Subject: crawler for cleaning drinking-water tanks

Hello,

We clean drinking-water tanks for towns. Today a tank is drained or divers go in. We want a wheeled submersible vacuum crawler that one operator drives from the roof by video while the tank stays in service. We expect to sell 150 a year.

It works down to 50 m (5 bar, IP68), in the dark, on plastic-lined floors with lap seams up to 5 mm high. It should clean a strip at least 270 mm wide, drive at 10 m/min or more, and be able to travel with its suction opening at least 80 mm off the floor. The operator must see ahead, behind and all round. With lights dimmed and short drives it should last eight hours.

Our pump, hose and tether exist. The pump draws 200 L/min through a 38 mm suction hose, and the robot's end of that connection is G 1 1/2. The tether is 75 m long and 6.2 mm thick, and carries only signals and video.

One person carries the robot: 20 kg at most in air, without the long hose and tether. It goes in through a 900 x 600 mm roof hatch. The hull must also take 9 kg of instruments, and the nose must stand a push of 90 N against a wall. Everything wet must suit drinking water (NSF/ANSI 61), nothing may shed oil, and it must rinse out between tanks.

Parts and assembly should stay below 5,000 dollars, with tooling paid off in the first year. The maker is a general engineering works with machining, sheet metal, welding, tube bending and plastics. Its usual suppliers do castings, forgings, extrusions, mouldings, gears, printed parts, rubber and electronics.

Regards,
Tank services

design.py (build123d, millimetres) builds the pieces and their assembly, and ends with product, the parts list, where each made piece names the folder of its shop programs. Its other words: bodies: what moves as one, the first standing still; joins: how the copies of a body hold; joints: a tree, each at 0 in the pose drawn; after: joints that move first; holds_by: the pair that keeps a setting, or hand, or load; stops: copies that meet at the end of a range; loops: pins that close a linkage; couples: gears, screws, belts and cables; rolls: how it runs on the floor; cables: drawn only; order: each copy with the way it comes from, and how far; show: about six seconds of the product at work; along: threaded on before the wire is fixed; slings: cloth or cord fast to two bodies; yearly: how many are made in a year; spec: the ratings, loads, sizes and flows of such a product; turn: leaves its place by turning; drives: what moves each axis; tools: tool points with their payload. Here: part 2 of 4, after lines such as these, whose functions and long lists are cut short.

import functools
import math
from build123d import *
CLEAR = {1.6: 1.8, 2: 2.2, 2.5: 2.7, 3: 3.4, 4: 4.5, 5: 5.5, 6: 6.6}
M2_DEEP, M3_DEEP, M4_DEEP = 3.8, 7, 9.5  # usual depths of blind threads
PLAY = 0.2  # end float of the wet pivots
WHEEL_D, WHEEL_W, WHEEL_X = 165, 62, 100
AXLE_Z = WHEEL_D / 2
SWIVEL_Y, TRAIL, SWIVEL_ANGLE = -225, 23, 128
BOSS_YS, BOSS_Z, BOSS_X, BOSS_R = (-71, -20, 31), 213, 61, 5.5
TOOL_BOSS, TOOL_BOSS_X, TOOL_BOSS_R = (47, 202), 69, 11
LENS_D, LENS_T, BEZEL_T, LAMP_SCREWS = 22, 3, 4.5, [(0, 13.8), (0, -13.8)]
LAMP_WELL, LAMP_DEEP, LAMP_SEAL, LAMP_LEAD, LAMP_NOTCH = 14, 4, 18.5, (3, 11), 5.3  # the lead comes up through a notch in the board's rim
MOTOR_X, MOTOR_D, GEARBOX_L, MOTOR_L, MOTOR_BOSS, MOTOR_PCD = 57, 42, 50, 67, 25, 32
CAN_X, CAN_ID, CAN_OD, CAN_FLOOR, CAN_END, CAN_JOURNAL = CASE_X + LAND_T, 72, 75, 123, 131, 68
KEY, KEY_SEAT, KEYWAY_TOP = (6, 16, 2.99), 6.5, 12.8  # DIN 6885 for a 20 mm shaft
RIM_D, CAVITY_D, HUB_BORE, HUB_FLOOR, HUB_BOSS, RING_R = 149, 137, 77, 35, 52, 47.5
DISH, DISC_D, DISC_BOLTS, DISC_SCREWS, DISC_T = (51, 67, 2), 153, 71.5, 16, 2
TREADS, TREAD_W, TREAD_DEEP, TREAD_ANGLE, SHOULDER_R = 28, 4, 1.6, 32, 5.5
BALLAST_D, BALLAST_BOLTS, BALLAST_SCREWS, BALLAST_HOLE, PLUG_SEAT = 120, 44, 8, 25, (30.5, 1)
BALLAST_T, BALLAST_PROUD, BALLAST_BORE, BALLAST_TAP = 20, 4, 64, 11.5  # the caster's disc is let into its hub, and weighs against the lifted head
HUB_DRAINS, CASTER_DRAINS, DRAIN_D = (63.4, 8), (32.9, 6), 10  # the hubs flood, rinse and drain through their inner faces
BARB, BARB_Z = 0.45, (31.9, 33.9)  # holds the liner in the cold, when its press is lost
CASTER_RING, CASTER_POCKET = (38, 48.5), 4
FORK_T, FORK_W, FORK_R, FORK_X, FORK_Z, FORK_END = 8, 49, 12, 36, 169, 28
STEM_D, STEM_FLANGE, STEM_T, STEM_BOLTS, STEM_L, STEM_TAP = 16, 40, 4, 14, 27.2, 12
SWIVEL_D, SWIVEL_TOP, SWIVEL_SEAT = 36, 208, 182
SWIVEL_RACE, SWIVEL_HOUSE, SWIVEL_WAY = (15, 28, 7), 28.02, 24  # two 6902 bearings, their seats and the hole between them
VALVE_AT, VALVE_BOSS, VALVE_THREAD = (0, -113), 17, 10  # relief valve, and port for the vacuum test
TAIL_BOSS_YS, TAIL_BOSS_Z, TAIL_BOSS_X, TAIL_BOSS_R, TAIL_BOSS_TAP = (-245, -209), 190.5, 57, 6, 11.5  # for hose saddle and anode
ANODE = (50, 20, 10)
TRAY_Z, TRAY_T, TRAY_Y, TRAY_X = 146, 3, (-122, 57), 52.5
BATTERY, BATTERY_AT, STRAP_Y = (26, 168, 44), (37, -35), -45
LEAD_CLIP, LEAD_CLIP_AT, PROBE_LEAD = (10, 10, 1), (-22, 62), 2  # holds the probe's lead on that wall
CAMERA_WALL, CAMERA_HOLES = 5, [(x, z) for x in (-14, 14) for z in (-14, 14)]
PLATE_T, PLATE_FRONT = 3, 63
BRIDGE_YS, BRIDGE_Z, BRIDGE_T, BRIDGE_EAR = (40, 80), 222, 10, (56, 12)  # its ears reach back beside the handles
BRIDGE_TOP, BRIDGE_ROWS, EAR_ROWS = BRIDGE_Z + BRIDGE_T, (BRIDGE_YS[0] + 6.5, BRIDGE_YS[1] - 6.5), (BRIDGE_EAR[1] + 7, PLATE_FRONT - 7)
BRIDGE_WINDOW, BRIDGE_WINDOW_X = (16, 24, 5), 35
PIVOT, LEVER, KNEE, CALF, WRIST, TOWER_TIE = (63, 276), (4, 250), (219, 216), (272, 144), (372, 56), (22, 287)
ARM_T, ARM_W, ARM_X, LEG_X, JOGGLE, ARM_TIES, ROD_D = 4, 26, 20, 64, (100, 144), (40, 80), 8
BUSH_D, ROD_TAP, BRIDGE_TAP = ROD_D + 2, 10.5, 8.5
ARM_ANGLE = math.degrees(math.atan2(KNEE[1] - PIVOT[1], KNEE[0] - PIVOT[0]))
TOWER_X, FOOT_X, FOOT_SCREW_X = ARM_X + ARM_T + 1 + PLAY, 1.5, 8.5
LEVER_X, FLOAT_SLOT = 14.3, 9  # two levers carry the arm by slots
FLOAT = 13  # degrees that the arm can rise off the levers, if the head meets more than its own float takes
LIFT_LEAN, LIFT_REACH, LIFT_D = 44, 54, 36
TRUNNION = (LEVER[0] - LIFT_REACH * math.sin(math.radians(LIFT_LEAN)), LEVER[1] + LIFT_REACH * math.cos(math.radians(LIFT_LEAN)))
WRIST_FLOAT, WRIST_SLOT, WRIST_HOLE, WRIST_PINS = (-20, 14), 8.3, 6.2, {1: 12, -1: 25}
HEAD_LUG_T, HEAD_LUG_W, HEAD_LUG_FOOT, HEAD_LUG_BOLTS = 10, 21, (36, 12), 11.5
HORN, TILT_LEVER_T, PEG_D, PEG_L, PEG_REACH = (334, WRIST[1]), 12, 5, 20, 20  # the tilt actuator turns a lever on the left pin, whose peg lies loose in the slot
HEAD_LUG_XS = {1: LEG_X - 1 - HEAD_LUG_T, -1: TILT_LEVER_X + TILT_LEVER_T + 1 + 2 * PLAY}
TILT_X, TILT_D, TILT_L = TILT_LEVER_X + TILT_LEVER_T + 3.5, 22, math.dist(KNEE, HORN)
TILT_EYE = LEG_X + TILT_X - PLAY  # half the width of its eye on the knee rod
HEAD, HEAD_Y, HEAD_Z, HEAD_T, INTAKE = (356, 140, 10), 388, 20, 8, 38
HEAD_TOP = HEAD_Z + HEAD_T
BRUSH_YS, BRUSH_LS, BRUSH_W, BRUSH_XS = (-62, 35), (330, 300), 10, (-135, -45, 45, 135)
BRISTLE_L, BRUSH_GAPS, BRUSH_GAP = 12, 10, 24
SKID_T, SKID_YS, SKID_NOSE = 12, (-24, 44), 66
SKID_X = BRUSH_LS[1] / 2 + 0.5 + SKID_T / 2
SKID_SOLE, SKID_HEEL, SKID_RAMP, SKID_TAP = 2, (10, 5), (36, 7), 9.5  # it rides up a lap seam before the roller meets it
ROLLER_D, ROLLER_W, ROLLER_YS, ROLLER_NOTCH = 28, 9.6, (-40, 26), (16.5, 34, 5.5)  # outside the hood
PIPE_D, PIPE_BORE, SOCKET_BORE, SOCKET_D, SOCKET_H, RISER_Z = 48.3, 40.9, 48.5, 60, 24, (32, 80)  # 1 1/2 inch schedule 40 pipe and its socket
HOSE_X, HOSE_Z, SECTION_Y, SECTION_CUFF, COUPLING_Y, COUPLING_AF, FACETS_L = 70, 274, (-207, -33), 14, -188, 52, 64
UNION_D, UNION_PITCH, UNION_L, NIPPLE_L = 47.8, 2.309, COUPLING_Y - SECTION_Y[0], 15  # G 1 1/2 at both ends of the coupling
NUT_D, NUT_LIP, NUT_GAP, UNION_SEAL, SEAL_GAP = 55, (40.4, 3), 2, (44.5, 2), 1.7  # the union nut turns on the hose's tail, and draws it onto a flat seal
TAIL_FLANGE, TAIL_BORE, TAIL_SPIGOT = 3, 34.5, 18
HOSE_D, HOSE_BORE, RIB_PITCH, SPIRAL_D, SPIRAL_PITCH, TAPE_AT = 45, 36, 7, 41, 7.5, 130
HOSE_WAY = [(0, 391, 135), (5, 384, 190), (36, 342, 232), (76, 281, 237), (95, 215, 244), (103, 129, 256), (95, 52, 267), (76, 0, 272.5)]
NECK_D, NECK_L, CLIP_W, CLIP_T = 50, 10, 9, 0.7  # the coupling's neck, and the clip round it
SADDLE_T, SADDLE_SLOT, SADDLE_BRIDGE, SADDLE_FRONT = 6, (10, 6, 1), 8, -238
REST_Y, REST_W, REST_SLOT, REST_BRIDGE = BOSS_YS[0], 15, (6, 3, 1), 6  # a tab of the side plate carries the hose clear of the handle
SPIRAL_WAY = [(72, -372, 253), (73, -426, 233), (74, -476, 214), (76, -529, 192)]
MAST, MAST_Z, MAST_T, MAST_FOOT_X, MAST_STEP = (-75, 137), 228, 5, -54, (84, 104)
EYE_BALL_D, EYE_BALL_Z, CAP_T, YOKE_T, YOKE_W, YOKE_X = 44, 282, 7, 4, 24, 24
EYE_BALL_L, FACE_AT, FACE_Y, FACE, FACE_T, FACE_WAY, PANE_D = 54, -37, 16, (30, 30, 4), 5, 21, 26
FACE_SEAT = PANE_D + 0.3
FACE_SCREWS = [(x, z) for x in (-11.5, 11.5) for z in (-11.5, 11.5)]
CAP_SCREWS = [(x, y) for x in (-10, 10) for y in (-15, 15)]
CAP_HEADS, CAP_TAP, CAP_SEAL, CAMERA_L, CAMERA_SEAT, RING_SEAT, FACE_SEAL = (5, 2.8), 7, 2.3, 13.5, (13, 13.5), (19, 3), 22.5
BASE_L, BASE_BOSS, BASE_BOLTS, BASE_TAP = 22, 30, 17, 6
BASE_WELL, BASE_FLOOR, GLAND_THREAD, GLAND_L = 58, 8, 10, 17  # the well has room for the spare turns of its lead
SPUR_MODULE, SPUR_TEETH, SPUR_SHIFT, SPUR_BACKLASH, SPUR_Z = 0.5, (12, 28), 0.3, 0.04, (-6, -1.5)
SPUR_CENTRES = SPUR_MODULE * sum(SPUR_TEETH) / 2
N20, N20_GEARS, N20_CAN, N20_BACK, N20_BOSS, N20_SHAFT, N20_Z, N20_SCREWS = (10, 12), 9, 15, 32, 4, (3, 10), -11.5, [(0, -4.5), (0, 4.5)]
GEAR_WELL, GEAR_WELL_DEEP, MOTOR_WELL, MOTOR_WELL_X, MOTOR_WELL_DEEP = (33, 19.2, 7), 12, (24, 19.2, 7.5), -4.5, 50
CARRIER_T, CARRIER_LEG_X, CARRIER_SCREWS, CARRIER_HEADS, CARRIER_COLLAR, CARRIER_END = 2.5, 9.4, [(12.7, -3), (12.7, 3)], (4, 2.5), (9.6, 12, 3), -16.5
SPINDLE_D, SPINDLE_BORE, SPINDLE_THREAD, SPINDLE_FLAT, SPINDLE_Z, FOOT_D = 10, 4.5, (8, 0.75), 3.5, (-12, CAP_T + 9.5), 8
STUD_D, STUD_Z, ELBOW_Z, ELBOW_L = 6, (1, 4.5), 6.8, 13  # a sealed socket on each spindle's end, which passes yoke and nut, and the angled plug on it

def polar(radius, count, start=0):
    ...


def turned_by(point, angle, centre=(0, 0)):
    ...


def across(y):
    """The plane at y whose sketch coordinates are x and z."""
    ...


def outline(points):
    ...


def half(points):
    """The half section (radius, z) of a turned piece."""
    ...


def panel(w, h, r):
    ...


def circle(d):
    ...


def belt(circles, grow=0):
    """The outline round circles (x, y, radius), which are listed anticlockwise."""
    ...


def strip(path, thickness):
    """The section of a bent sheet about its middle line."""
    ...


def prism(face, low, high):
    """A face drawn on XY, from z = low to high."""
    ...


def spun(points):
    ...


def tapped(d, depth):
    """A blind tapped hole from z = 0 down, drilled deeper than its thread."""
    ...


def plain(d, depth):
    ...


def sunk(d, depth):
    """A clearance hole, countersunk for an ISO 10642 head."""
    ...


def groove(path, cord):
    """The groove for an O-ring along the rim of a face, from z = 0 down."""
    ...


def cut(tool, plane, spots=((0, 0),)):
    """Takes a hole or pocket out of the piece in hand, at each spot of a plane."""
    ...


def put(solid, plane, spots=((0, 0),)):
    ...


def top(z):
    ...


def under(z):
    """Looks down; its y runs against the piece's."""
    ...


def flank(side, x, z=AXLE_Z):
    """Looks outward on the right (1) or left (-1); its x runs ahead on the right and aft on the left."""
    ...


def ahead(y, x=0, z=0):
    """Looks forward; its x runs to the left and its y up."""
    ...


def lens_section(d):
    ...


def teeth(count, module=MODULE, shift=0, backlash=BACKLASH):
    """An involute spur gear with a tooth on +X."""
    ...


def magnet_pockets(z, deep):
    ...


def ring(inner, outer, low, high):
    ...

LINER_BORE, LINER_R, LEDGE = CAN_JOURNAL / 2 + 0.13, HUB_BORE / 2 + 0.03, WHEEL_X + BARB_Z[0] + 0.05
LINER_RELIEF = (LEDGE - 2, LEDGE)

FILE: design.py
LINER_SECTION = [(LINER_BORE, CAN_END - 5, -0.4), (LINER_R, CAN_END - 5), (LINER_R, LINER_RELIEF[0]), (LINER_R - 0.3, LINER_RELIEF[0]), (LINER_R - 0.3, LEDGE), (LINER_R + BARB, LEDGE), (LINER_R + BARB, LEDGE + 0.7),
                 (LINER_R - 0.5, WHEEL_X + HUB_FLOOR), (25, WHEEL_X + HUB_FLOOR), (25, CAN_END + PLAY), (LINER_BORE, CAN_END + PLAY)]


def make_wheel_liner():
    with BuildPart() as liner:
        revolve(half(LINER_SECTION), Axis.Z)
    return liner.part


def make_wheel_cover():
    with BuildPart() as cover:
        extrude(circle(DISC_D), DISC_T)
        cut(sunk(3, DISC_T), top(DISC_T), polar(DISC_BOLTS, DISC_SCREWS))
    return cover.part


def make_tyre():
    """z = 0 is the middle of the tread."""
    r, w = WHEEL_D / 2, WHEEL_W / 2
    with BuildPart() as tyre:
        revolve(half([(RIM_D / 2, -w), (r - 0.9, -w, SHOULDER_R), (r, -w / 2, 60), (r, w / 2, 60), (r - 0.9, w, SHOULDER_R), (RIM_D / 2, w)]), Axis.Z)
        slot = Solid.make_loft([(Pos(0, 0, z) * panel(wide, 38 + wide, wide / 2 - 0.1)).outer_wire() for z, wide in ((-TREAD_DEEP - 0.5, TREAD_W - 1.2), (1, TREAD_W + 1.6))], True)
        add([Rot(0, 0, 360 * (k + (s > 0) / 2) / TREADS) * Plane.YZ.offset(r).location * Pos(0, s * 14.5) * Rot(0, 0, s * TREAD_ANGLE) * slot for k in range(TREADS) for s in (1, -1)], mode=Mode.SUBTRACT)
    return tyre.part


# ---------------------------------------------------------------- caster
CASTER_BOSS = WHEEL_W + BALLAST_PROUD - BALLAST_T
AXLE_L = CASTER_BOSS + 2 + PLAY
CASTER_SECTION = [(STEM_D / 2 + 1, 0, -0.5), (RIM_D / 2, 0, -0.6), (RIM_D / 2, WHEEL_W, -0.6), (BALLAST_D / 2 + 0.1, WHEEL_W, -0.5), (BALLAST_D / 2 + 0.1, CASTER_BOSS), (STEM_D / 2 + 1, CASTER_BOSS, -0.5)]
CASTER_HOLLOWS = [(CASTER_RING[1], RIM_D / 2 - 4, 0, CASTER_BOSS - 4), (15, CASTER_RING[0], 4, WHEEL_W)]


def make_caster_hub():
    """z = 0 faces the bracket."""
    with BuildPart() as hub:
        revolve(half(CASTER_SECTION), Axis.Z)
        add([ring(*hollow) for hollow in CASTER_HOLLOWS], mode=Mode.SUBTRACT)
        magnet_pockets(0, CASTER_POCKET)
        cut(tapped(4, BALLAST_TAP), top(CASTER_BOSS), polar(BALLAST_BOLTS, BALLAST_SCREWS))
        cut(plain(DRAIN_D, CASTER_HOLLOWS[1][2] + 1), under(0), polar(*CASTER_DRAINS))
    return hub.part


BALLAST_SECTION = [(BALLAST_BORE / 2, 0), (BALLAST_D / 2, 0, -0.6), (BALLAST_D / 2, BALLAST_T, -1.5), (PLUG_SEAT[0] / 2, BALLAST_T), (PLUG_SEAT[0] / 2, BALLAST_T - PLUG_SEAT[1]),
                   (BALLAST_HOLE / 2, BALLAST_T - PLUG_SEAT[1]), (BALLAST_HOLE / 2, BALLAST_T - BALLAST_PROUD), (BALLAST_BORE / 2, BALLAST_T - BALLAST_PROUD)]


def make_caster_disc():
    with BuildPart() as disc:
        revolve(half(BALLAST_SECTION), Axis.Z)
        cut(sunk(4, BALLAST_T), top(BALLAST_T), polar(BALLAST_BOLTS, BALLAST_SCREWS))
    return disc.part


FORK_PATH = [(-FORK_W / 2, FORK_Z + FORK_T / 2), (FORK_X + FORK_T / 2, FORK_Z + FORK_T / 2, FORK_R + FORK_T / 2), (FORK_X + FORK_T / 2, AXLE_Z - FORK_END)]
FORK_AXLE = Plane((FORK_X + FORK_T, -TRAIL, AXLE_Z), x_dir=(0, 1, 0), z_dir=(1, 0, 0))


def make_caster_bracket():
    """The swivel axis is Z and the floor z = 0."""
    w, end, crown = FORK_W / 2, FORK_END * math.sqrt(2), FORK_Z + FORK_T
    side = [(w, crown), (-w, crown), (-w, AXLE_Z + end + TRAIL - w, 20), (-TRAIL - end, AXLE_Z, FORK_END - 0.1), (-TRAIL, AXLE_Z - end, FORK_END - 0.1), (w, AXLE_Z - end + TRAIL + w, 35)]
    with BuildPart() as bracket:
        extrude(Plane.XZ * strip(FORK_PATH, FORK_T), 80, both=True)
        extrude(Plane.YZ * outline(side), 80, both=True, mode=Mode.INTERSECT)
        add(prism(outline([(-w, w, w - 0.1), (-w, -w, w - 0.1), (FORK_X - 5, -w), (FORK_X - 5, -80), (80, -80), (80, w)]), 0, crown), mode=Mode.INTERSECT)
        for plane in (under(FORK_Z), FORK_AXLE):
            cut(plain(STEM_D, FORK_T), plane)
            cut(sunk(4, FORK_T), plane, polar(STEM_BOLTS, 3, 180))
    return bracket.part


def stem_section(length, d, shoulder=()):
    r, pilot, seat = d / 2, STEM_D / 2 - 0.02, shoulder[-1][1] if shoulder else STEM_T
    return [(0, -6), (pilot, -6, -0.5), (pilot, 0), (STEM_FLANGE / 2, 0), (STEM_FLANGE / 2, STEM_T, -0.6), *shoulder, (r, seat), (r, STEM_T + length, -0.5), (0, STEM_T + length)]


STEM_SECTION = stem_section(STEM_L, SWIVEL_RACE[0] - 0.014, [(9, STEM_T), (9, SWIVEL_SEAT - FORK_Z - FORK_T)])  # the shoulder carries the lower bearing's inner ring
AXLE_SECTION = stem_section(AXLE_L, STEM_D - 0.06)


def make_stem(section):
    with BuildPart() as stem:
        revolve(half(section), Axis.Z)
        cut(tapped(6, STEM_TAP), top(section[-1][1]))
        cut(plain(4, STEM_T), top(STEM_T), polar(STEM_BOLTS, 3, 180))
    return stem.part


def make_caster_stem():
    return make_stem(STEM_SECTION)


def make_caster_axle():
    return make_stem(AXLE_SECTION)


# ---------------------------------------------------------------- arm and head
SIDE_PLATE_SCREWS = [(y, BOSS_Z) for y in BOSS_YS[:2]] + [(y, BRIDGE_Z + BRIDGE_T / 2) for y in EAR_ROWS]
BAND_Z = HOSE_Z - HOSE_D / 2 - REST_BRIDGE  # where the hose's band passes through the side plate


def make_side_plate():
    """Drawn as (y, z) of the robot; it hangs the arm's bridge on the hull's bosses, and its tail stays under the hull's lug so that the hull opens."""
    ear, high, rest, rear, front = BRIDGE_EAR[1] - 1, BRIDGE_TOP + 1, HOSE_Z - HOSE_D / 2, REST_Y - REST_W / 2, REST_Y + REST_W / 2
    with BuildPart() as plate:
        extrude(outline([(-160, 178, 6), (-120, 178, 30), (-90, 163, 30), (PLATE_FRONT, 163, 6), (PLATE_FRONT, high, 4), (ear, high, 6), (ear - 12, 223, 8), (front, 223, 5), (front, rest, 2), (rear, rest, 2),
                         (rear, 197, 3), (-160, 197, 6)]), PLATE_T)
        cut(prism(panel(*REST_SLOT), 0, PLATE_T), top(0), [(REST_Y, BAND_Z - REST_SLOT[1] / 2)])
        cut(plain(CLEAR[4], PLATE_T), top(PLATE_T), SIDE_PLATE_SCREWS[:2])
        cut(plain(CLEAR[5], PLATE_T), top(PLATE_T), SIDE_PLATE_SCREWS[2:])
        cut(plain(CLEAR[6], PLATE_T), top(PLATE_T), [TOOL_BOSS])
    return plate.part


SPACER_SECTION = [(CLEAR[4] / 2, 0), (5, 0, -0.3), (5, TOOL_BOSS_X - BOSS_X, -0.3), (CLEAR[4] / 2, TOOL_BOSS_X - BOSS_X)]


def make_plate_spacer():
    with BuildPart() as spacer:
        revolve(half(SPACER_SECTION), Axis.Z)
    return spacer.part


FOOT_SCREWS = [(s * FOOT_SCREW_X, y) for s in (1, -1) for y in BRIDGE_ROWS]
MAST_SCREWS = [(MAST_FOOT_X + 3, BRIDGE_ROWS[0] + 2), (MAST_FOOT_X + 3, BRIDGE_ROWS[1] - 5)]


def make_arm_bridge():
    (back, front), (ear_x, ear_y) = BRIDGE_YS, BRIDGE_EAR
    right = [(ear_x, back, 5), (ear_x, ear_y, 2), (TOOL_BOSS_X, ear_y, 1), (TOOL_BOSS_X, PLATE_FRONT, 3), (50, front, 8)]
    with BuildPart() as bridge:
        extrude(outline(right + [(-x, *rest) for x, *rest in right[::-1]]), BRIDGE_T)
        cut(plain(5, BRIDGE_T), top(BRIDGE_T), FOOT_SCREWS + MAST_SCREWS)
        cut(prism(panel(*BRIDGE_WINDOW), 0, BRIDGE_T), top(0), [(s * BRIDGE_WINDOW_X, sum(BRIDGE_YS) / 2) for s in (1, -1)])
        for s in (1, -1):
            cut(tapped(5, BRIDGE_TAP), flank(s, TOOL_BOSS_X, BRIDGE_T / 2), [(s * y, 0) for y in EAR_ROWS])
    return bridge.part


def tower_path(side):
    x, z = TOWER_X + PLATE_T / 2, BRIDGE_TOP + PLATE_T / 2
    return [(side * FOOT_X, z), (side * x, z, 1.5 * PLATE_T), (side * x, 310)]


def make_tower(side):
    back, front = BRIDGE_YS
    cheek = [(back, BRIDGE_TOP), (front, BRIDGE_TOP), (front, 262, 20), (73, 288, 11), (20, 298, 60), (-49, 302, 11), (-45, 274, 11), (-5, 266, 30), (back, 252, 6)]
    with BuildPart() as tower:
        extrude(Plane.XZ * strip(tower_path(side), PLATE_T), 90, both=True)
        extrude(Plane.YZ * outline(cheek), 60, both=True, mode=Mode.INTERSECT)
        cut(plain(CLEAR[5], PLATE_T), top(BRIDGE_TOP + PLATE_T), [(side * FOOT_SCREW_X, y) for y in BRIDGE_ROWS])
        cut(plain(CLEAR[5], 70), Plane.YZ.offset(35), [PIVOT, TOWER_TIE])
        cut(plain(BUSH_D, 70), Plane.YZ.offset(35), [TRUNNION])
    return tower.part


def make_tower_right():
    return make_tower(1)


def make_tower_left():
    return make_tower(-1)


def on_arm(point):
    """A point (y, z) in the arm's own frame, whose y runs from the pivot to the knee."""
    return turned_by((point[0] - PIVOT[0], point[1] - PIVOT[1]), -ARM_ANGLE)


def arm_path(side):
    near, far = side * (ARM_X + ARM_T / 2), side * (LEG_X + ARM_T / 2)
    return [(near, -ARM_W), (near, JOGGLE[0], 7), (far, JOGGLE[1], 7), (far, 400)]


def make_arm(side):
    knee, calf, wrist = map(on_arm, (KNEE, CALF, WRIST))
    with BuildPart() as arm:
        for circles in ([(0, 0, ARM_W / 2), (*knee, ARM_W / 2)], [(*knee, ARM_W / 2), (*calf, 17), (*wrist, 11.5)]):
            extrude(Plane.YZ * belt(circles), 80, both=True)
        extrude(strip(arm_path(side), ARM_T), 150, both=True, mode=Mode.INTERSECT)
        cut(plain(CLEAR[5], 160), Plane.YZ.offset(80), [*((y, 0) for y in ARM_TIES), knee])
        cut(plain(BUSH_D, 160), Plane.YZ.offset(80))
        cut(plain(WRIST_HOLE, 160), Plane.YZ.offset(80), [wrist])
    return arm.part


def make_arm_right():
    return make_arm(1)


def make_arm_left():
    return make_arm(-1)


ROD_R = ROD_D / 2 - 0.02
FLOAT_ENDS = [turned_by((ARM_TIES[0], 0), a + s * math.degrees((FLOAT_SLOT / 2 - ROD_R) / ARM_TIES[0])) for a, s in ((0, 1), (FLOAT, -1))]


def make_lift_lever():
    """Drawn as (y, z) of the arm. The actuator pushes its tail, and the lower end of its slot lifts the arm's first rod."""
    tail, hub = on_arm(LEVER), (0, 0, ARM_W / 2)
    with BuildPart() as lever:
        for circles in ([(*tail, 8.5), hub], [hub, *((*end, FLOAT_SLOT / 2 + 5.5) for end in FLOAT_ENDS)]):
            extrude(belt(circles), ARM_T)
        cut(prism(belt([(*end, FLOAT_SLOT / 2) for end in FLOAT_ENDS]), 0, ARM_T), top(0))
        cut(plain(BUSH_D, ARM_T), top(ARM_T))
        cut(plain(CLEAR[5], ARM_T), top(ARM_T), [tail])
    return lever.part


def rod_section(half_length):
    r = ROD_R
    return [(0, -half_length), (r, -half_length, -0.3), (r, half_length, -0.3), (0, half_length)]


KNEE_SECTION = [(0, -LEG_X), (ROD_R, -LEG_X, -0.3), (ROD_R, TILT_X + TILT_EYE + PLAY), (5, TILT_X + TILT_EYE + PLAY, -0.3), (5, LEG_X, -0.3), (0, LEG_X)]


def make_rod(section):
    """A cross rod, tapped M5 at both ends."""
    with BuildPart() as rod:
        revolve(half(section), Axis.Z)
        cut(tapped(5, ROD_TAP), top(section[-1][1]))
        cut(tapped(5, ROD_TAP), under(section[0][1]))
    return rod.part


def make_tower_rod():
    return make_rod(rod_section(TOWER_X))


def make_arm_rod():
    return make_rod(rod_section(ARM_X))


def make_lever_pin():
    return make_rod(rod_section(LEVER_X))


def make_knee_rod():
    return make_rod(KNEE_SECTION)


PEG, PEG_FIT = (WRIST[0], WRIST[1] + PEG_REACH), PEG_D - 0.02


def make_tilt_lever():
    """Drawn as (y, z) of the robot."""
    with BuildPart() as lever:
        for end in ((*HORN, 7.5), (*PEG, 6.5)):
            extrude(belt([(*WRIST, 10), end]), TILT_LEVER_T)
        for spot, d in ((WRIST, BUSH_D), (HORN, 6), (PEG, PEG_FIT)):
            cut(plain(d, TILT_LEVER_T), top(TILT_LEVER_T), [spot])
    return lever.part


HEAD_LUG_Y = WRIST[0] - HEAD_Y
HEAD_LUG_YS = (HEAD_LUG_Y - HEAD_LUG_BOLTS, HEAD_LUG_Y + HEAD_LUG_BOLTS)
BRUSH_SCREWS = [(x, y) for y in BRUSH_YS for x in BRUSH_XS]
SKID_SCREWS = [(s * SKID_X, y) for s in (1, -1) for y in SKID_YS]
HEAD_LUG_SCREWS = [(x + HEAD_LUG_T / 2, y) for x in HEAD_LUG_XS.values() for y in HEAD_LUG_YS]
ROLLER_NOTCHES = [Pos(s * HEAD[0] / 2, y) * panel(2 * ROLLER_NOTCH[0], *ROLLER_NOTCH[1:]) for s in (1, -1) for y in ROLLER_YS]


def make_head_plate():
    with BuildPart() as plate:
        extrude(panel(*HEAD) - ROLLER_NOTCHES, HEAD_T)
        cut(plain(INTAKE, HEAD_T), top(HEAD_T))
        cut(plain(SOCKET_BORE, 4), top(HEAD_T))
        cut(plain(CLEAR[4], HEAD_T), top(HEAD_T), BRUSH_SCREWS + SKID_SCREWS + HEAD_LUG_SCREWS)
    return plate.part


ROLLER_AXLES = [(y, ROLLER_D / 2) for y in ROLLER_YS]


def make_skid():
    """Drawn as (y, z) of the head. It shuts one end of the hood, and carries two rollers outside it."""
    rear = BRUSH_YS[0] + BRUSH_W / 2
    sole = [(rear, SKID_SOLE + SKID_HEEL[1], 1), (rear + SKID_HEEL[0], SKID_SOLE, 10), (SKID_NOSE - SKID_RAMP[0], SKID_SOLE, 30), (SKID_NOSE, SKID_SOLE + SKID_RAMP[1], 3)]
    with BuildPart() as skid:
        extrude(outline([(rear, HEAD_Z), *sole, (SKID_NOSE, HEAD_Z)]), SKID_T)
        cut(plain(6, SKID_T), top(SKID_T), ROLLER_AXLES)
        cut(tapped(4, SKID_TAP), ahead(HEAD_Z, 0, SKID_T / 2), [(-y, 0) for y in SKID_YS])
    return skid.part


ROLLER_SECTION = [(ROD_D / 2 + 0.1, 0, -0.3), (ROLLER_D / 2, 0, -1), (ROLLER_D / 2, ROLLER_W, -1), (ROD_D / 2 + 0.1, ROLLER_W, -0.3)]


def make_head_roller():
    with BuildPart() as roller:
        revolve(half(ROLLER_SECTION), Axis.Z)
    return roller.part

def make_lug(reach, d):
    """Drawn as (y, z) of the head. Its slot takes the wrist's pin, and ends where a pin of diameter d, reach above that, carries the lifted head."""
    y, r, w, (foot, foot_h) = HEAD_LUG_Y, WRIST_SLOT / 2, HEAD_LUG_W / 2, HEAD_LUG_FOOT
    low, high = WRIST[1] - WRIST_FLOAT[1] + r - ROD_D / 2, WRIST[1] + reach - WRIST_FLOAT[0] - r + d / 2
    right = [(foot / 2, HEAD_TOP), (foot / 2, HEAD_TOP + foot_h, 8), (w, high + w, w - 0.5)]
    with BuildPart() as lug:
        extrude(Pos(y, 0) * outline(right + [(-x, *rest) for x, *rest in right[::-1]]), HEAD_LUG_T)
        cut(prism(belt([(y, low, r), (y, high, r)]), 0, HEAD_LUG_T), top(0))
        cut(tapped(4, M4_DEEP), across(HEAD_TOP), [(y, HEAD_LUG_T / 2) for y in HEAD_LUG_YS])
    return lug.part


def make_head_lug():
    return make_lug(0, ROD_D)


def make_tilt_lug():
    return make_lug(PEG_REACH, PEG_D)


SOCKET_SECTION = [(INTAKE / 2, -4), (SOCKET_BORE / 2 - 0.05, -4, -0.5), (SOCKET_BORE / 2 - 0.05, 0), (SOCKET_D / 2, 0), (SOCKET_D / 2, SOCKET_H, -1), (SOCKET_BORE / 2, SOCKET_H, -0.6),
                  (SOCKET_BORE / 2, RISER_Z[0] - HEAD_TOP), (INTAKE / 2, RISER_Z[0] - HEAD_TOP)]


def make_intake_socket():
    with BuildPart() as socket:
        revolve(half(SOCKET_SECTION), Axis.Z)
    return socket.part


def make_riser():
    with BuildPart() as riser:
        add(ring(PIPE_BORE / 2, PIPE_D / 2, 0, RISER_Z[1] - RISER_Z[0]))
    return riser.part


NECK_Y = COUPLING_Y - FACETS_L - NECK_L / 2
CLIP_Z = HOSE_Z - NECK_D / 2 - SADDLE_BRIDGE  # where the clip passes under the saddle's bridge


def make_hose_saddle():
    """Drawn as (y, z) of the robot. The coupling lies on its post and is clipped down by the neck; the post stands behind the tether's plug."""
    (rear, front), flat, neck, low, high = TAIL_BOSS_YS, HOSE_Z - COUPLING_AF / 2, HOSE_Z - NECK_D / 2, TAIL_BOSS_Z - 7, TAIL_BOSS_Z + 7
    ends = NECK_Y - NECK_L / 2, NECK_Y + NECK_L / 2
    with BuildPart() as saddle:
        extrude(outline([(rear - 7, low, 5), (front + 7, low, 5), (front + 7, high, 5), (SADDLE_FRONT, high + 4, 10), (SADDLE_FRONT, flat, 3), (ends[1], flat), (ends[1] - 0.3, neck), (ends[0] + 1, neck),
                         (ends[0] - 1, neck - 4.5), (ends[0] - 7, neck - 4.5, 3), (ends[0] - 7, CLIP_Z - 11, 10)]), SADDLE_T)
        cut(prism(panel(*SADDLE_SLOT), 0, SADDLE_T), top(0), [(NECK_Y, CLIP_Z - SADDLE_SLOT[1] / 2)])
        cut(plain(CLEAR[5], SADDLE_T), top(SADDLE_T), [(y, TAIL_BOSS_Z) for y in TAIL_BOSS_YS])
    return saddle.part


# ---------------------------------------------------------------- raised camera; pan and tilt share cap, drive and seals
MAST_BOLTS = [turned_by((BASE_BOLTS, 0), a) for a in (-70, 0, 70)]
MAST_PATH = [(BRIDGE_YS[0], BRIDGE_TOP + MAST_T / 2), (MAST_STEP[0], BRIDGE_TOP + MAST_T / 2, 1.5 * MAST_T), (MAST_STEP[1], MAST_Z - BASE_L - MAST_T / 2, 1.5 * MAST_T), (MAST[1] + 30, MAST_Z - BASE_L - MAST_T / 2)]


def make_camera_bracket():
    left, right, r, foot = MAST_FOOT_X - 14, MAST_FOOT_X + 16, EYE_BALL_D / 2 + 4, MAST_STEP[1] + 8
    plan = [(left, BRIDGE_YS[0], 3), (right, BRIDGE_YS[0], 3), (right, foot + 4, 8), (MAST[0] + r, MAST[1] - 4, 12), (MAST[0] + r, MAST[1] + r, r - 0.1), (MAST[0] - r, MAST[1] + r, r - 0.1), (MAST[0] - r, MAST[1] - 18, 14), (left, foot, 3)]
    with BuildPart() as bracket:
        extrude(Plane.YZ * strip(MAST_PATH, MAST_T), 110, both=True)
        extrude(outline(plan), BRIDGE_TOP + MAST_T, mode=Mode.INTERSECT)
        cut(plain(BASE_BOSS + 0.4, MAST_T), Plane((*MAST, MAST_Z - BASE_L)), [(MOTOR_WELL_X, 0)])
        cut(plain(CLEAR[3], MAST_T), Plane((*MAST, MAST_Z - BASE_L)), MAST_BOLTS)
        cut(plain(CLEAR[5], MAST_T), top(BRIDGE_TOP + MAST_T), MAST_SCREWS)
    return bracket.part


CAP_SEAL_PATH = panel(GEAR_WELL[0] + 2 * CAP_SEAL, GEAR_WELL[1] + 2 * CAP_SEAL, GEAR_WELL[2] + CAP_SEAL)


def cap_seat(deep):
    cut(prism(panel(*GEAR_WELL), -GEAR_WELL_DEEP, 0), top(0))
    cut(prism(panel(*MOTOR_WELL), -deep, 0), top(0), [(MOTOR_WELL_X, 0)])
    cut(groove(CAP_SEAL_PATH, 1.5), top(0))
    cut(tapped(2.5, CAP_TAP), top(0), CAP_SCREWS)


BASE_END = -BASE_WELL - BASE_FLOOR
BASE_SECTION = [(0, BASE_END), (EYE_BALL_D / 2, BASE_END), (EYE_BALL_D / 2, 0), (0, 0)]


def make_pan_base():
    """Holds the pan drive, whose motor and slip ring share one well; z = 0 lies on the cap."""
    with BuildPart() as base:
        revolve(half(BASE_SECTION), Axis.Z)
        cut(prism(circle(EYE_BALL_D + 2) - Pos(MOTOR_WELL_X, 0) * circle(BASE_BOSS), BASE_END, -BASE_L), top(0))
        cap_seat(BASE_WELL)
        cut(plain(GLAND_THREAD, BASE_FLOOR), under(BASE_END))
        cut(tapped(3, BASE_TAP), under(-BASE_L), [(x, -y) for x, y in MAST_BOLTS])
    return base.part


CAP_GLAND = (CAP_T - 3, CAP_T - 1)  # the spindle's O-ring lies between the bush and a lip
CAP_SECTION = [(6, 0, -0.3), (EYE_BALL_D / 2, 0), (EYE_BALL_D / 2, CAP_T, -0.6), (5.3, CAP_T, -0.3), (5.3, CAP_GLAND[1]), (6.25, CAP_GLAND[1]), (6.25, CAP_GLAND[0]), (6, CAP_GLAND[0])]


def make_servo_cap():
    with BuildPart() as cap:
        revolve(half(CAP_SECTION), Axis.Z)
        cut(plain(CLEAR[2.5], CAP_T), top(CAP_T), CAP_SCREWS)
        cut(plain(*CAP_HEADS), top(CAP_T), CAP_SCREWS)
        cut(tapped(2, M2_DEEP), under(0), CARRIER_SCREWS)
    return cap.part


SPUR_TIP, YOKE_SEAT = SPUR_MODULE * (SPUR_TEETH[1] / 2 + 1 - SPUR_SHIFT), CAP_T + 1
SPINDLE_RELIEF = (YOKE_SEAT + 2, YOKE_SEAT + 3.3)
SPINDLE_SECTION = [(SPINDLE_BORE / 2, SPINDLE_Z[0]), (FOOT_D / 2 - 0.02, SPINDLE_Z[0], -0.3), (FOOT_D / 2 - 0.02, SPUR_Z[0]), (SPUR_TIP, SPUR_Z[0]), (SPUR_TIP, SPUR_Z[1]), (6, SPUR_Z[1]), (6, -1), (SPINDLE_D / 2 - 0.02, -1),
                   (SPINDLE_D / 2 - 0.02, YOKE_SEAT, -0.3), (4, YOKE_SEAT), (4, SPINDLE_RELIEF[0]), (3.5, SPINDLE_RELIEF[0]), (3.5, SPINDLE_RELIEF[1]), (4, SPINDLE_RELIEF[1]), (4, SPINDLE_Z[1], -0.5), (SPINDLE_BORE / 2, SPINDLE_Z[1])]


def make_spindle():
    """Runs in the cap's bush and the carrier, and is keyed in the yoke by a flat."""
    with BuildPart() as spindle:
        revolve(half(SPINDLE_SECTION), Axis.Z)
        add(prism(teeth(SPUR_TEETH[1], SPUR_MODULE, -SPUR_SHIFT, SPUR_BACKLASH), *SPINDLE_Z), mode=Mode.INTERSECT)
        cut(prism(panel(9, 3, 0.1), YOKE_SEAT, SPINDLE_Z[1]), top(0), [(0, SPINDLE_FLAT + 1.5)])
    return spindle.part


CARRIER_SHAPE = panel(GEAR_WELL[0] - 0.2, GEAR_WELL[1] - 0.2, GEAR_WELL[2] - 0.1)


def make_motor_carrier():
    """Hangs under the cap by its leg, and holds motor, spindle and slip ring on their centres."""
    deck = N20_Z + CARRIER_T
    with BuildPart() as carrier:
        add(prism(CARRIER_SHAPE, N20_Z, 0))
        cut(prism(panel(40, 30, 1), deck, 0), top(0), [(CARRIER_LEG_X - 20, 0)])
        add(prism(panel(*CARRIER_COLLAR), CARRIER_END, N20_Z))
        cut(plain(FOOT_D + 0.02, deck - CARRIER_END), top(deck))
        cut(plain(N20_BOSS + 0.1, CARRIER_T), top(deck), [(-SPUR_CENTRES, 0)])
        cut(plain(CLEAR[1.6], CARRIER_T), Plane((-SPUR_CENTRES, 0, deck)), N20_SCREWS)
        cut(plain(CLEAR[2], -N20_Z), under(N20_Z), CARRIER_SCREWS)
        cut(plain(*CARRIER_HEADS), under(N20_Z), CARRIER_SCREWS)
    return carrier.part


YOKE_H = EYE_BALL_Z - MAST_Z - YOKE_SEAT
YOKE_PATH = [(-YOKE_W / 2, YOKE_T / 2), (YOKE_X + YOKE_T / 2, YOKE_T / 2, 1.5 * YOKE_T), (YOKE_X + YOKE_T / 2, YOKE_H + YOKE_W / 2)]


def make_yoke():
    w = YOKE_W / 2
    keyed = prism(circle(SPINDLE_THREAD[0] + 0.1) - Pos(0, SPINDLE_FLAT + 1.55) * panel(9, 3, 0.1), -YOKE_T, 0)
    with BuildPart() as yoke:
        extrude(Plane.XZ * strip(YOKE_PATH, YOKE_T), w, both=True)
        extrude(Plane.YZ * outline([(-w, 0), (w, 0), (w, YOKE_H + w, w - 0.1), (-w, YOKE_H + w, w - 0.1)]), 40, both=True, mode=Mode.INTERSECT)
        extrude(outline([(-w, w, w - 0.1), (-w, -w, w - 0.1), (40, -w), (40, w)]), 70, mode=Mode.INTERSECT)
        cut(keyed, top(YOKE_T))
        cut(keyed, flank(1, YOKE_X + YOKE_T, YOKE_H))
    return yoke.part


EYE_BALL_SECTION = [(0, -EYE_BALL_L), (EYE_BALL_D / 2, -EYE_BALL_L, 3), (EYE_BALL_D / 2, 0), (0, 0)]
FACE_FLAT = Pos(0, -4) * panel(EYE_BALL_D + 6, 40, 6)
FACE_PLANE = Plane((FACE_Y, 0, FACE_AT), x_dir=(0, 1, 0), z_dir=(1, 0, 0))


def make_camera_body():
    """The tilt axis is Z, with z = 0 on the cap; the lens looks along X."""
    with BuildPart() as body:
        revolve(half(EYE_BALL_SECTION), Axis.Z)
        cap_seat(MOTOR_WELL_DEEP)
        cut(prism(FACE_FLAT, 0, 10), FACE_PLANE)
        cut(plain(*RING_SEAT), FACE_PLANE)
        cut(plain(*CAMERA_SEAT), FACE_PLANE)
        cut(groove(circle(FACE_SEAL), 1.5), FACE_PLANE)
        cut(tapped(2, M2_DEEP), FACE_PLANE, FACE_SCREWS)
    return body.part


def make_camera_window():
    """A pane without holes."""
    with BuildPart() as window:
        revolve(half(lens_section(PANE_D)), Axis.Z)
    return window.part


def make_camera_bezel():
    """Holds the pane by a lip, and is screwed down on the body itself."""
    with BuildPart() as bezel:
        extrude(panel(*FACE) - circle(FACE_WAY), FACE_T)
        cut(plain(FACE_SEAT, LENS_T), under(0))
        cut(plain(CLEAR[2], FACE_T), top(FACE_T), FACE_SCREWS)
    return bezel.part


# ---------------------------------------------------------------- bought parts
def hexagon(flats):
    return outline(polar(flats / math.sqrt(3), 6))


def make_turned(points):
    with BuildPart() as part:
        revolve(half(points), Axis.Z)
    return part.part


def make_peg(d, low, high):
    return make_turned([(0, low), (d / 2, low), (d / 2, high), (0, high)])


def make_block(w, h, low, high, r=0.3):
    with BuildPart() as block:
        add(prism(panel(w, h, r), low, high))
    return block.part


@functools.cache
def make_screw(standard, d, length):
    shank = [(0, -length), (d / 2, -length, -0.1 * d)]
    with BuildPart() as screw:
        if standard == "ISO4762":
            wide, crown, key = {1.6: 3, 2: 3.8, 2.5: 4.5, 3: 5.5, 4: 7, 5: 8.5}[d] / 2, d, {1.6: 1.5, 2: 1.5, 2.5: 2, 3: 2.5, 4: 3, 5: 4}[d]
            revolve(half(shank + [(d / 2, 0), (wide, 0), (wide, d, -0.1 * d), (0, d)]), Axis.Z)
        elif standard == "ISO7380":
            wide, crown, key = {3: 5.7, 4: 7.6, 5: 9.5, 6: 10.5}[d] / 2, 0.55 * d, {3: 2, 4: 2.5, 5: 3, 6: 4}[d]
            revolve(half(shank + [(d / 2, 0), (wide, 0), (wide, 0.08 * d), (0.75 * wide, crown, 0.7 * d), (0, crown)]), Axis.Z)
        elif standard == "ISO10642":
            crown, key = 0, {3: 2, 4: 2.5}[d]
            revolve(half(shank + [(d / 2, -0.62 * d), (1.12 * d, 0), (0, 0)]), Axis.Z)
        elif standard == "TAPPING":
            crown, key = 0.83 * d, 0.6 * d
            revolve(half([(0, -length), (0.1 * d, -length), (d / 2, 0.8 * d - length), (d / 2, 0), (0.95 * d, 0), (0.95 * d, crown, 0.4 * d), (0, crown)]), Axis.Z)
        else:
            revolve(half(shank + [(d / 2, 0), (0, 0)]), Axis.Z)
            extrude(hexagon(10), 4)
            return screw.part
        cut(prism(hexagon(key), -0.4 * d, 0), top(crown))
    return screw.part


def make_shoulder_screw(length):
    with BuildPart() as screw:
        revolve(half([(0, -11), (3, -11, -0.6), (3, -2.6), (2.3, -2.6), (2.3, 0), (3.985, 0), (3.985, length), (6.5, length), (6.5, length + 5.5, -0.5), (0, length + 5.5)]), Axis.Z)
        cut(prism(hexagon(4), -3.3, 0), top(length + 5.5))
    return screw.part


def make_nut(d, flats, high):
    with BuildPart() as nut:
        extrude(hexagon(flats), high)
        revolve(half([(d / 2, 0), (flats * 0.6, 0, -flats * 0.1), (flats * 0.6, high, -flats * 0.1), (d / 2, high)]), Axis.Z, mode=Mode.INTERSECT)
    return nut.part


def make_sleeve(bore, outside, high):
    return make_turned([(bore / 2, 0), (outside / 2, 0), (outside / 2, high), (bore / 2, high)])


def make_race(bore, outside, high):
    return make_turned([(bore / 2, 0, -0.3), (outside / 2, 0, -0.3), (outside / 2, high, -0.3), (bore / 2, high, -0.3)])


def make_bush(bore, length, flange, play=0):
    """A flanged plain bush; z = 0 lies under its flange."""
    r = (bore + play) / 2
    return make_turned([(r, 1 - length), (bore / 2 + 1, 1 - length, -0.4), (bore / 2 + 1, 0), (flange / 2, 0), (flange / 2, 1), (r, 1, -0.2)])


def make_dowel(d, length):
    return make_turned([(0, 0), (d / 2, 0, -0.1 * d), (d / 2, length, -0.1 * d), (0, length)])


def make_o_ring(bore, cord):
    with BuildPart() as o_ring:
        Torus((bore + cord) / 2, cord / 2)
    return o_ring.part


def make_laid_ring(path, cord):
    """An O-ring as it lies in a groove that isn't round."""
    rim = path.outer_wire()
    with BuildPart() as o_ring:
        add(Solid.sweep(Plane(rim @ 0, z_dir=rim % 0) * circle(cord), rim))
    return o_ring.part


def make_circlip():
    with BuildPart() as clip:
        extrude(Pos(-0.5, 0) * circle(24) - circle(19) - Pos(11, 0) * panel(8, 2, 0.1), 1.2)
    return clip.part


def make_hub_plug():
    r, grip = BALLAST_HOLE / 2, BALLAST_PROUD - PLUG_SEAT[1]
    with BuildPart() as plug:
        revolve(half([(r - 1.3, -9.5), (r - 0.55, -9.5), (r + 0.45, -grip - 0.7), (r - 0.05, -grip - 0.05), (r - 0.05, 0), (15, 0), (15, 1.5, -0.4), (0, 1.5), (0, 0), (r - 1.3, 0)]), Axis.Z)
        add([Rot(0, 0, a) * prism(panel(30, 2.3, 0.1), -9.5, -0.8) for a in (0, 60, 120)], mode=Mode.SUBTRACT)
    return plug.part


def make_key():
    return make_block(KEY[0], KEY[1], KEY_SEAT, KEY_SEAT + KEY[0], KEY[2])


def make_gearbox():
    with BuildPart() as box:
        revolve(half([(0, -GEARBOX_L), (MOTOR_D / 2, -GEARBOX_L, -0.4), (MOTOR_D / 2, 0, -0.4), (MOTOR_BOSS / 2, 0), (MOTOR_BOSS / 2, 2.5), (4.1, 2.5), (4.1, -8), (0, -8)]), Axis.Z)
        cut(plain(4, 8), top(0), polar(MOTOR_PCD / 2, 4, 45))
    return box.part


def make_motor():
    end = -GEARBOX_L - MOTOR_L
    with BuildPart() as motor:
        revolve(half([(0, end - 2), (6.7, end - 2), (6.7, end), (20.9, end, 1.2), (20.9, -GEARBOX_L), (0, -GEARBOX_L)]), Axis.Z)
        put(prism(panel(3.8, 0.5, 0.1), -6, 1), top(end), [(0, 13.8), (0, -13.8)])  # terminals
    return motor.part


def make_motor_shaft():
    with BuildPart() as shaft:
        revolve(half([(0, -8), (4, -8), (4, 22, -0.4), (0, 22)]), Axis.Z)
        cut(prism(panel(8, 9, 0.1), 6, 22), top(0), [(7, 0)])
    return shaft.part


def make_lamp():
    """An LED on its board; the lead passes the notch on +X to the pads on the front."""
    with BuildPart() as lamp:
        revolve(half([(0, 0), (6.5, 0), (6.5, 1.6), (2.6, 1.6), (2.6, 3.6, 1.8), (0, 3.6)]), Axis.Z)
        cut(prism(belt([(x, 0, LAMP_LEAD[0] / 2) for x in (LAMP_NOTCH, LAMP_WELL)]), 0, 1.6), top(0))
    return lamp.part


def make_relief_valve():
    r = VALVE_THREAD / 2
    with BuildPart() as valve:
        revolve(half([(0, -8), (r, -8, -0.5), (r, 0), (8, 0), (8, 1.5), (6.5, 1.5), (6.5, 11), (5.5, 11), (5.5, 15, -0.8), (0, 15)]), Axis.Z)
        add(prism(hexagon(14), 1.5, 6))
    return valve.part


def make_lead_clip():
    """Sticks on by its pad; the lead runs along Y."""
    with BuildPart() as clip:
        extrude(panel(*LEAD_CLIP[:2], 1), LEAD_CLIP[2])
        extrude(Plane.XZ * (Pos(0, 2.1) * (circle(PROBE_LEAD + 1.8) - circle(PROBE_LEAD + 0.1) - Pos(0, 2) * panel(1.2, 3, 0.1))), 3, both=True)
    return clip.part


def make_base_gland():
    """A penetrator that is bought with the lead potted in it; z = 0 lies on the base."""
    r = GLAND_THREAD / 2
    with BuildPart() as gland:
        revolve(half([(0, -BASE_FLOOR), (r, -BASE_FLOOR, -0.5), (r, 0), (8, 0), (8, 1.5), (5.5, 1.5), (5.5, 11), (4, GLAND_L, 1), (0, GLAND_L)]), Axis.Z)
        add(prism(hexagon(14), 1.5, 6))
    return gland.part


def make_spindle_socket():
    """z = 0 lies on the spindle's end."""
    r, stem = STUD_D / 2, SPINDLE_BORE / 2 - 0.03
    return make_turned([(0, -10), (stem, -10, -0.3), (stem, 0), (r + 0.25, 0), (r + 0.25, STUD_Z[0]), (r, STUD_Z[0]), (r, STUD_Z[1], -0.3), (0, STUD_Z[1])])


def make_yoke_plug():
    """Its boot looks along -Y."""
    r, (low, high) = STUD_D / 2, STUD_Z
    with BuildPart() as plug:
        revolve(half([(r, low), (r + 1.5, low, -0.3), (r + 1.5, high, -0.3), (r + 0.8, high), (r + 0.8, ELBOW_Z + 3.2, 1.5), (0, ELBOW_Z + 3.2), (0, high), (r, high)]), Axis.Z)
        put(spun([(0, 0), (2.2, 0), (2.2, ELBOW_L, 0.5), (0, ELBOW_L)]), across(0), [(0, ELBOW_Z)])
    return plug.part


def make_anode():
    with BuildPart() as anode:
        extrude(panel(*ANODE[:2], 4), ANODE[2])
        chamfer(anode.edges().group_by(Axis.Z)[-1], 2)
        cut(plain(CLEAR[5], ANODE[2]), top(ANODE[2]), [(s * (TAIL_BOSS_YS[1] - TAIL_BOSS_YS[0]) / 2, 0) for s in (1, -1)])
    return anode.part


def make_hull_camera():
    with BuildPart() as camera:
        add(prism(panel(32, 32, 1.5), -1.6, 0))
        add(prism(panel(20, 20, 1), -6, 0))
        revolve(half([(0, 0), (7, 0), (7, 19, -1), (0, 19)]), Axis.Z)
        cut(plain(2.4, 2), top(0), CAMERA_HOLES)
    return camera.part


def make_battery_strap():
    w, h = BATTERY[0], BATTERY[2] + TRAY_T
    with BuildPart() as strap:
        extrude(panel(w + 2, h + 2, 1) - panel(w, h, 0.05), 6, both=True)
    return strap.part


def make_top_port():
    return make_turned([(0, -9), (6, -9, -0.5), (6, 0), (10.5, 0), (10.5, 3, -0.5), (7.5, 3), (7.5, 8), (10.5, 8, -0.6), (10.5, 20, -0.6), (8, 20), (8, 11), (0, 11)])


def make_top_plug():
    return make_turned([(0, 11), (8, 11, -0.5), (8, 27, 1), (5.5, 31), (5, 38, 1), (0, 38)])


def make_tail_port():
    return make_turned([(0, -9), (6, -9, -0.5), (6, 0), (10, 0), (10, 2), (8, 2), (8, 6), (12, 6, 1.5), (12, 20, 1.5), (8.5, 20), (8.5, 22), (10.5, 22), (10.5, 26), (9, 26), (9, 34, -0.5), (0, 34)])


def make_tail_plug(boot):
    """A screw cap, or a cable plug with a straight or an angled boot."""
    with BuildPart() as plug:
        revolve(half([(9, 26), (11, 26), (11, 38, 1.5), (0, 38), (0, 34), (9, 34)]), Axis.Z)
        if boot == "straight":
            revolve(half([(0, 37), (7, 37), (5, 56, 1), (0, 56)]), Axis.Z)
        if boot == "angled":
            revolve(half([(0, 37), (7, 37), (7, 52, 3), (0, 52)]), Axis.Z)
            put(spun([(0, 0), (6, 0), (4.5, 18, 1), (0, 18)]), ahead(0, 0, 45))
    return plug.part


def make_lift_case():
    """z = 0 is the trunnion axis; the rod leaves toward -z."""
    r = LIFT_D / 2
    with BuildPart() as case:
        revolve(half([(5.05, -18), (r, -18, -2), (r, 36), (r + 1, 36), (r + 1, 40, -1), (0, 40), (0, 30), (5.05, 30)]), Axis.Z)
        for s in (1, -1):
            put(spun([(0, 12), (7, 12), (7, TOWER_X - 1 - PLAY), (3.98, TOWER_X - 1 - PLAY), (3.98, TOWER_X + 5, -0.5), (0, TOWER_X + 5)]), flank(s, 0, 0))
    return case.part


def make_lift_plug():
    with BuildPart() as plug:
        revolve(half([(0, 40), (7.5, 40), (7.5, 50), (6, 52), (6, 62, 3), (0, 62)]), Axis.Z)
        put(spun([(0, 0), (4.5, 0), (3.5, 14, 1), (0, 14)]), ahead(0, 0, 56))
    return plug.part


def make_push_rod(d, end, eye, wide):
    """An actuator's rod, from z = end to its eye."""
    with BuildPart() as rod:
        neck = eye + math.copysign(10, end - eye)
        add(prism(circle(d), *sorted((end, neck))))
        add(Plane.YZ * prism(belt([(0, eye, 8), (0, neck + math.copysign(1, end - eye), d / 2 - 1.5)]), -wide / 2, wide / 2))
        cut(plain(BUSH_D, 20), Plane.YZ.offset(10), [(0, eye)])
    return rod.part


def make_tilt_case():
    with BuildPart() as case:
        revolve(half([(0, 6), (TILT_D / 2, 6, -3), (TILT_D / 2, 160, -2), (4.05, 160), (4.05, 95), (0, 95)]), Axis.Z)
        add(Plane.YZ * prism(circle(16), -TILT_EYE, TILT_EYE))
        cut(plain(ROD_D + 0.03, 2 * TILT_EYE), Plane.YZ.offset(TILT_EYE))
        put(spun([(0, 0), (4.5, 0), (4.5, 17, -1), (0, 17)]), ahead(0, 0, 24))  # cable gland
    return case.part


def make_camera_motor():
    """z = 0 is the gearbox's front; the encoder is at the back."""
    end = -N20_GEARS - N20_CAN
    with BuildPart() as motor:
        add(prism(panel(*N20, 0.5), -N20_GEARS, 0))
        add(prism(circle(N20[1]), end, -N20_GEARS) & prism(panel(N20[0], N20[1] + 1, 0.1), end, 0))
        add([prism(circle(N20_BOSS), end - 5, 0.8), prism(panel(*N20, 0.5), end - 3, end - 2), prism(circle(7.6), -N20_BACK, end - 5)])
        cut(plain(N20_SHAFT[0] + 0.06, 4.8), top(0.8))
        cut(plain(1.6, 2.5), top(0), N20_SCREWS)
    return motor.part


def flatted(play):
    """The section of the N20's shaft."""
    return circle(N20_SHAFT[0] + play) - Pos(2 + play / 2, 0) * panel(2, 4, 0.1)


def make_camera_motor_shaft():
    with BuildPart() as shaft:
        add(prism(circle(N20_SHAFT[0]), -4, 1))
        extrude(flatted(0), N20_SHAFT[1])
    return shaft.part


def make_camera_pinion():
    with BuildPart() as pinion:
        extrude(teeth(SPUR_TEETH[0], SPUR_MODULE, SPUR_SHIFT, SPUR_BACKLASH) - flatted(0.04), 5)
    return pinion.part


def make_brush(length, gaps):
    """The front one has gaps in its bristles, through which water and silt come in."""
    with BuildPart() as brush:
        extrude(Plane.YZ * outline([(-BRUSH_W / 2, HEAD_Z), (-BRUSH_W / 2, BRISTLE_L), (-3, BRISTLE_L), (-4, 0.2), (4, 0.2), (3, BRISTLE_L), (BRUSH_W / 2, BRISTLE_L), (BRUSH_W / 2, HEAD_Z)]), length / 2, both=True)
        cut(plain(4, 9.5), top(HEAD_Z), [(x, 0) for x in BRUSH_XS])
        for k in range(gaps):
            cut(prism(panel(BRUSH_GAP, BRUSH_W + 2, 0.1), 0, BRISTLE_L), top(0), [(length * ((k + 0.5) / gaps - 0.5), 0)])
    return brush.part


# Coupling, seal, tail and nut are drawn aft from the coupling's front
NIPPLE_Z = (FACETS_L + NECK_L, FACETS_L + NECK_L + NIPPLE_L)
FLANGE_Z = (NIPPLE_Z[1] + SEAL_GAP, NIPPLE_Z[1] + SEAL_GAP + TAIL_FLANGE)
NUT_Z = (NIPPLE_Z[0] + NUT_GAP, FLANGE_Z[1] + NUT_LIP[1])
SPIGOT_Z = (NUT_Z[1] + 0.8, NUT_Z[1] + 0.8 + TAIL_SPIGOT)


def make_coupling():
    r, (neck, end) = UNION_D / 2, NIPPLE_Z
    with BuildPart() as coupling:
        extrude(outline(polar(COUPLING_AF / 2 / math.cos(math.pi / 8), 8, 22.5)), end)
        revolve(half([(r, 0), (29, 0, -3), (29, FACETS_L, -3), (NECK_D / 2, FACETS_L), (NECK_D / 2, neck), (r, neck), (r, end, -0.8), (INTAKE / 2, end), (INTAKE / 2, UNION_L), (r, UNION_L)]), Axis.Z, mode=Mode.INTERSECT)
    return coupling.part


def make_union_nut():
    r, lip, (front, rear) = UNION_D / 2, NUT_LIP[0] / 2, NUT_Z
    with BuildPart() as nut:
        revolve(half([(r, front, -0.6), (NUT_D / 2, front, -0.8), (NUT_D / 2, rear, -1.5), (lip, rear), (lip, FLANGE_Z[1]), (r, FLANGE_Z[1])]), Axis.Z)
        cut(prism(circle(6), front, rear), top(0), polar(NUT_D / 2 + 2.2, 16))  # flutes for the hand
    return nut.part


def make_hose_tail():
    """Its spigot is cemented in the hose, inside the helix."""
    bore, flange, neck = TAIL_BORE / 2, UNION_SEAL[0] / 2, NUT_LIP[0] / 2 - 0.2
    return make_turned([(bore, FLANGE_Z[0], -1), (flange, FLANGE_Z[0]), (flange, FLANGE_Z[1]), (neck, FLANGE_Z[1]), (neck, SPIGOT_Z[0]), (INTAKE / 2 - 0.05, SPIGOT_Z[0]), (INTAKE / 2 - 0.05, SPIGOT_Z[1], -0.6), (bore, SPIGOT_Z[1])])


def make_hose_band():
    """Goes round the hose and through the right side plate; drawn as (x, z) from the hose's axis."""
    x, z = TOOL_BOSS_X - HOSE_X, BAND_Z - HOSE_Z + 0.1
    loop = [(0, 0, HOSE_D / 2), (x, z, 0.1), (x + PLATE_T, z, 0.1)]
    with BuildPart() as band:
        extrude(belt(loop, 1) - belt(loop), 2.4, both=True)
    return band.part


def make_hose_clip():
    """A worm-drive clip round the coupling's neck and the saddle's bridge; drawn as (x, z) from the hose's axis."""
    r, z = NECK_D / 2, CLIP_Z - HOSE_Z + 0.1
    loop = [(0, 0, r), (-SADDLE_T / 2, z, 0.1), (SADDLE_T / 2, z, 0.1)]
    with BuildPart() as clip:
        extrude(belt(loop, CLIP_T) - belt(loop), CLIP_W / 2, both=True)
        add(Pos(-r - 4.3, 0) * prism(panel(8, 13, 2), -CLIP_W / 2, CLIP_W / 2))
        put(prism(hexagon(7), 6, 12), ahead(0, -r - 4.8))
    return clip.part


HOSE_LINE = Edge.make_spline([Vector(0, HEAD_Y, RISER_Z[1]), *map(Vector, HOSE_WAY), Vector(HOSE_X, SECTION_Y[1], HOSE_Z)], [Vector(0, 0, 1), Vector(0, -1, 0)], scale=False)
SPIRAL_LINE = Edge.make_spline([Vector(HOSE_X, COUPLING_Y - SPIGOT_Z[1], HOSE_Z), *map(Vector, SPIRAL_WAY)], [Vector(0, -1, 0), (Vector(SPIRAL_WAY[-1]) - Vector(SPIRAL_WAY[-2])).normalized()], scale=False)


def station(line, s):
    """The plane square to a hose, s along it; beyond its ends it runs on straight."""
    t = min(max(s / line.length, 0), 1)
    way = line % t
    return Plane(line @ t + way * (s - t * line.length), x_dir=way.cross(Vector(0, 0.5, 1)), z_dir=way)


def make_hose(line, rows, bore):
    """A hose along a line; rows give its outside as (distance, diameter)."""
    first, last = rows[0][0], rows[-1][0]
    hoops = [station(line, s) * Edge.make_circle(d / 2) for s, d in rows + [(last + (first - last) * k / 30, bore) for k in range(31)]]
    with BuildPart() as hose:
        add(Solid(Shell([Face.make_surface_from_curves(a, b) for a, b in zip(hoops, hoops[1:] + hoops[:1])])).fix(), clean=False)
    return hose.part


def ribs(start, end):
    """The crests and valleys of a pool hose, as (distance, diameter)."""
    count = round((end - start) / RIB_PITCH) * 2
    return [(start + (end - start) * k / count, HOSE_D - 3 * (k % 2)) for k in range(count + 1)]


def make_ribbed_hose():
    """Its soft cuffs are pushed into riser and hose section, and pull out for cleaning."""
    long, cuff = HOSE_LINE.length, PIPE_BORE + 0.3
    return make_hose(HOSE_LINE, [(-20, cuff), (0.1, cuff), (0.6, HOSE_D), *ribs(12, long - 4), (long - 0.6, HOSE_D), (long - 0.1, cuff), (long + 15, cuff)], HOSE_BORE)


def make_hose_section():
    long, r = SECTION_Y[1] - SECTION_Y[0], HOSE_D / 2
    return make_turned([(PIPE_BORE / 2, 0), (r, 0), *((d / 2, s) for s, d in ribs(SECTION_CUFF, long - UNION_L - SECTION_CUFF)), (r, long - UNION_L), (UNION_D / 2, long - UNION_L), (UNION_D / 2, long, -0.8), (INTAKE / 2, long), (INTAKE / 2, 16), (PIPE_BORE / 2, 16)])


def make_spiral_hose():
    return make_hose(SPIRAL_LINE, [(-TAIL_SPIGOT, SPIRAL_D), *((SPIRAL_LINE.length * k / 16, SPIRAL_D) for k in range(17))], INTAKE)

def make_hose_helix():
    """The rigid rib that keeps the suction hose open."""
    first = 3 - TAIL_SPIGOT
    steps = int((SPIRAL_LINE.length - first - 3) / SPIRAL_PITCH) * 8
    coil = Edge.make_spline([station(SPIRAL_LINE, first + SPIRAL_PITCH * k / 8).from_local_coords((*turned_by((SPIRAL_D / 2 + 1.1, 0), 45 * k), 0)) for k in range(steps + 1)])
    start = Plane(coil @ 0, x_dir=station(SPIRAL_LINE, first).x_dir.cross(coil % 0), z_dir=coil % 0)
    with BuildPart() as helix:
        add(Solid.sweep(start * Face(Wire(Edge.make_ellipse(2.1, 1.5))), coil, is_frenet=True), clean=False)
    return helix.part


TETHER_ON_HOSE, LINE_ON_HOSE = turned_by((26.6, 0), 150), turned_by((25, 0), 225)


def make_tape_band():
    wrap = lambda t: (circle(46.3 + t) + Pos(*TETHER_ON_HOSE) * circle(7.4 + t) + Pos(*LINE_ON_HOSE) * circle(4 + t)).faces()[0]
    with BuildPart() as band:
        extrude(wrap(1.2) - wrap(0), 11, both=True)
    return band.part


COIL_AT, COIL_TURN = (-26, -144, 286), 30  # the raised camera's spare lead
COIL_ROWS = [(r * math.cos(a), 13 - 0.75 * k, 0.85 * r * math.sin(a)) for k in range(37) for r, a in [(min(21 + 0.8 * k, 40), math.radians(45 * k))]]


def make_coil_tie():
    """Goes round the coil's three outer turns, at their crest; drawn as (y, z) of the coil."""
    turns = [(*COIL_ROWS[k][1:], 2.9) for k in (18, 26, 34)]
    with BuildPart() as tie:
        extrude(belt(turns, 1) - belt(turns), 5, both=True)
        add(Pos(turns[1][0], turns[1][1] + 3.3) * Rot(0, 0, 40) * Pos(0, 6) * prism(panel(1.5, 12, 0.5), -5, 5))
    return tie.part
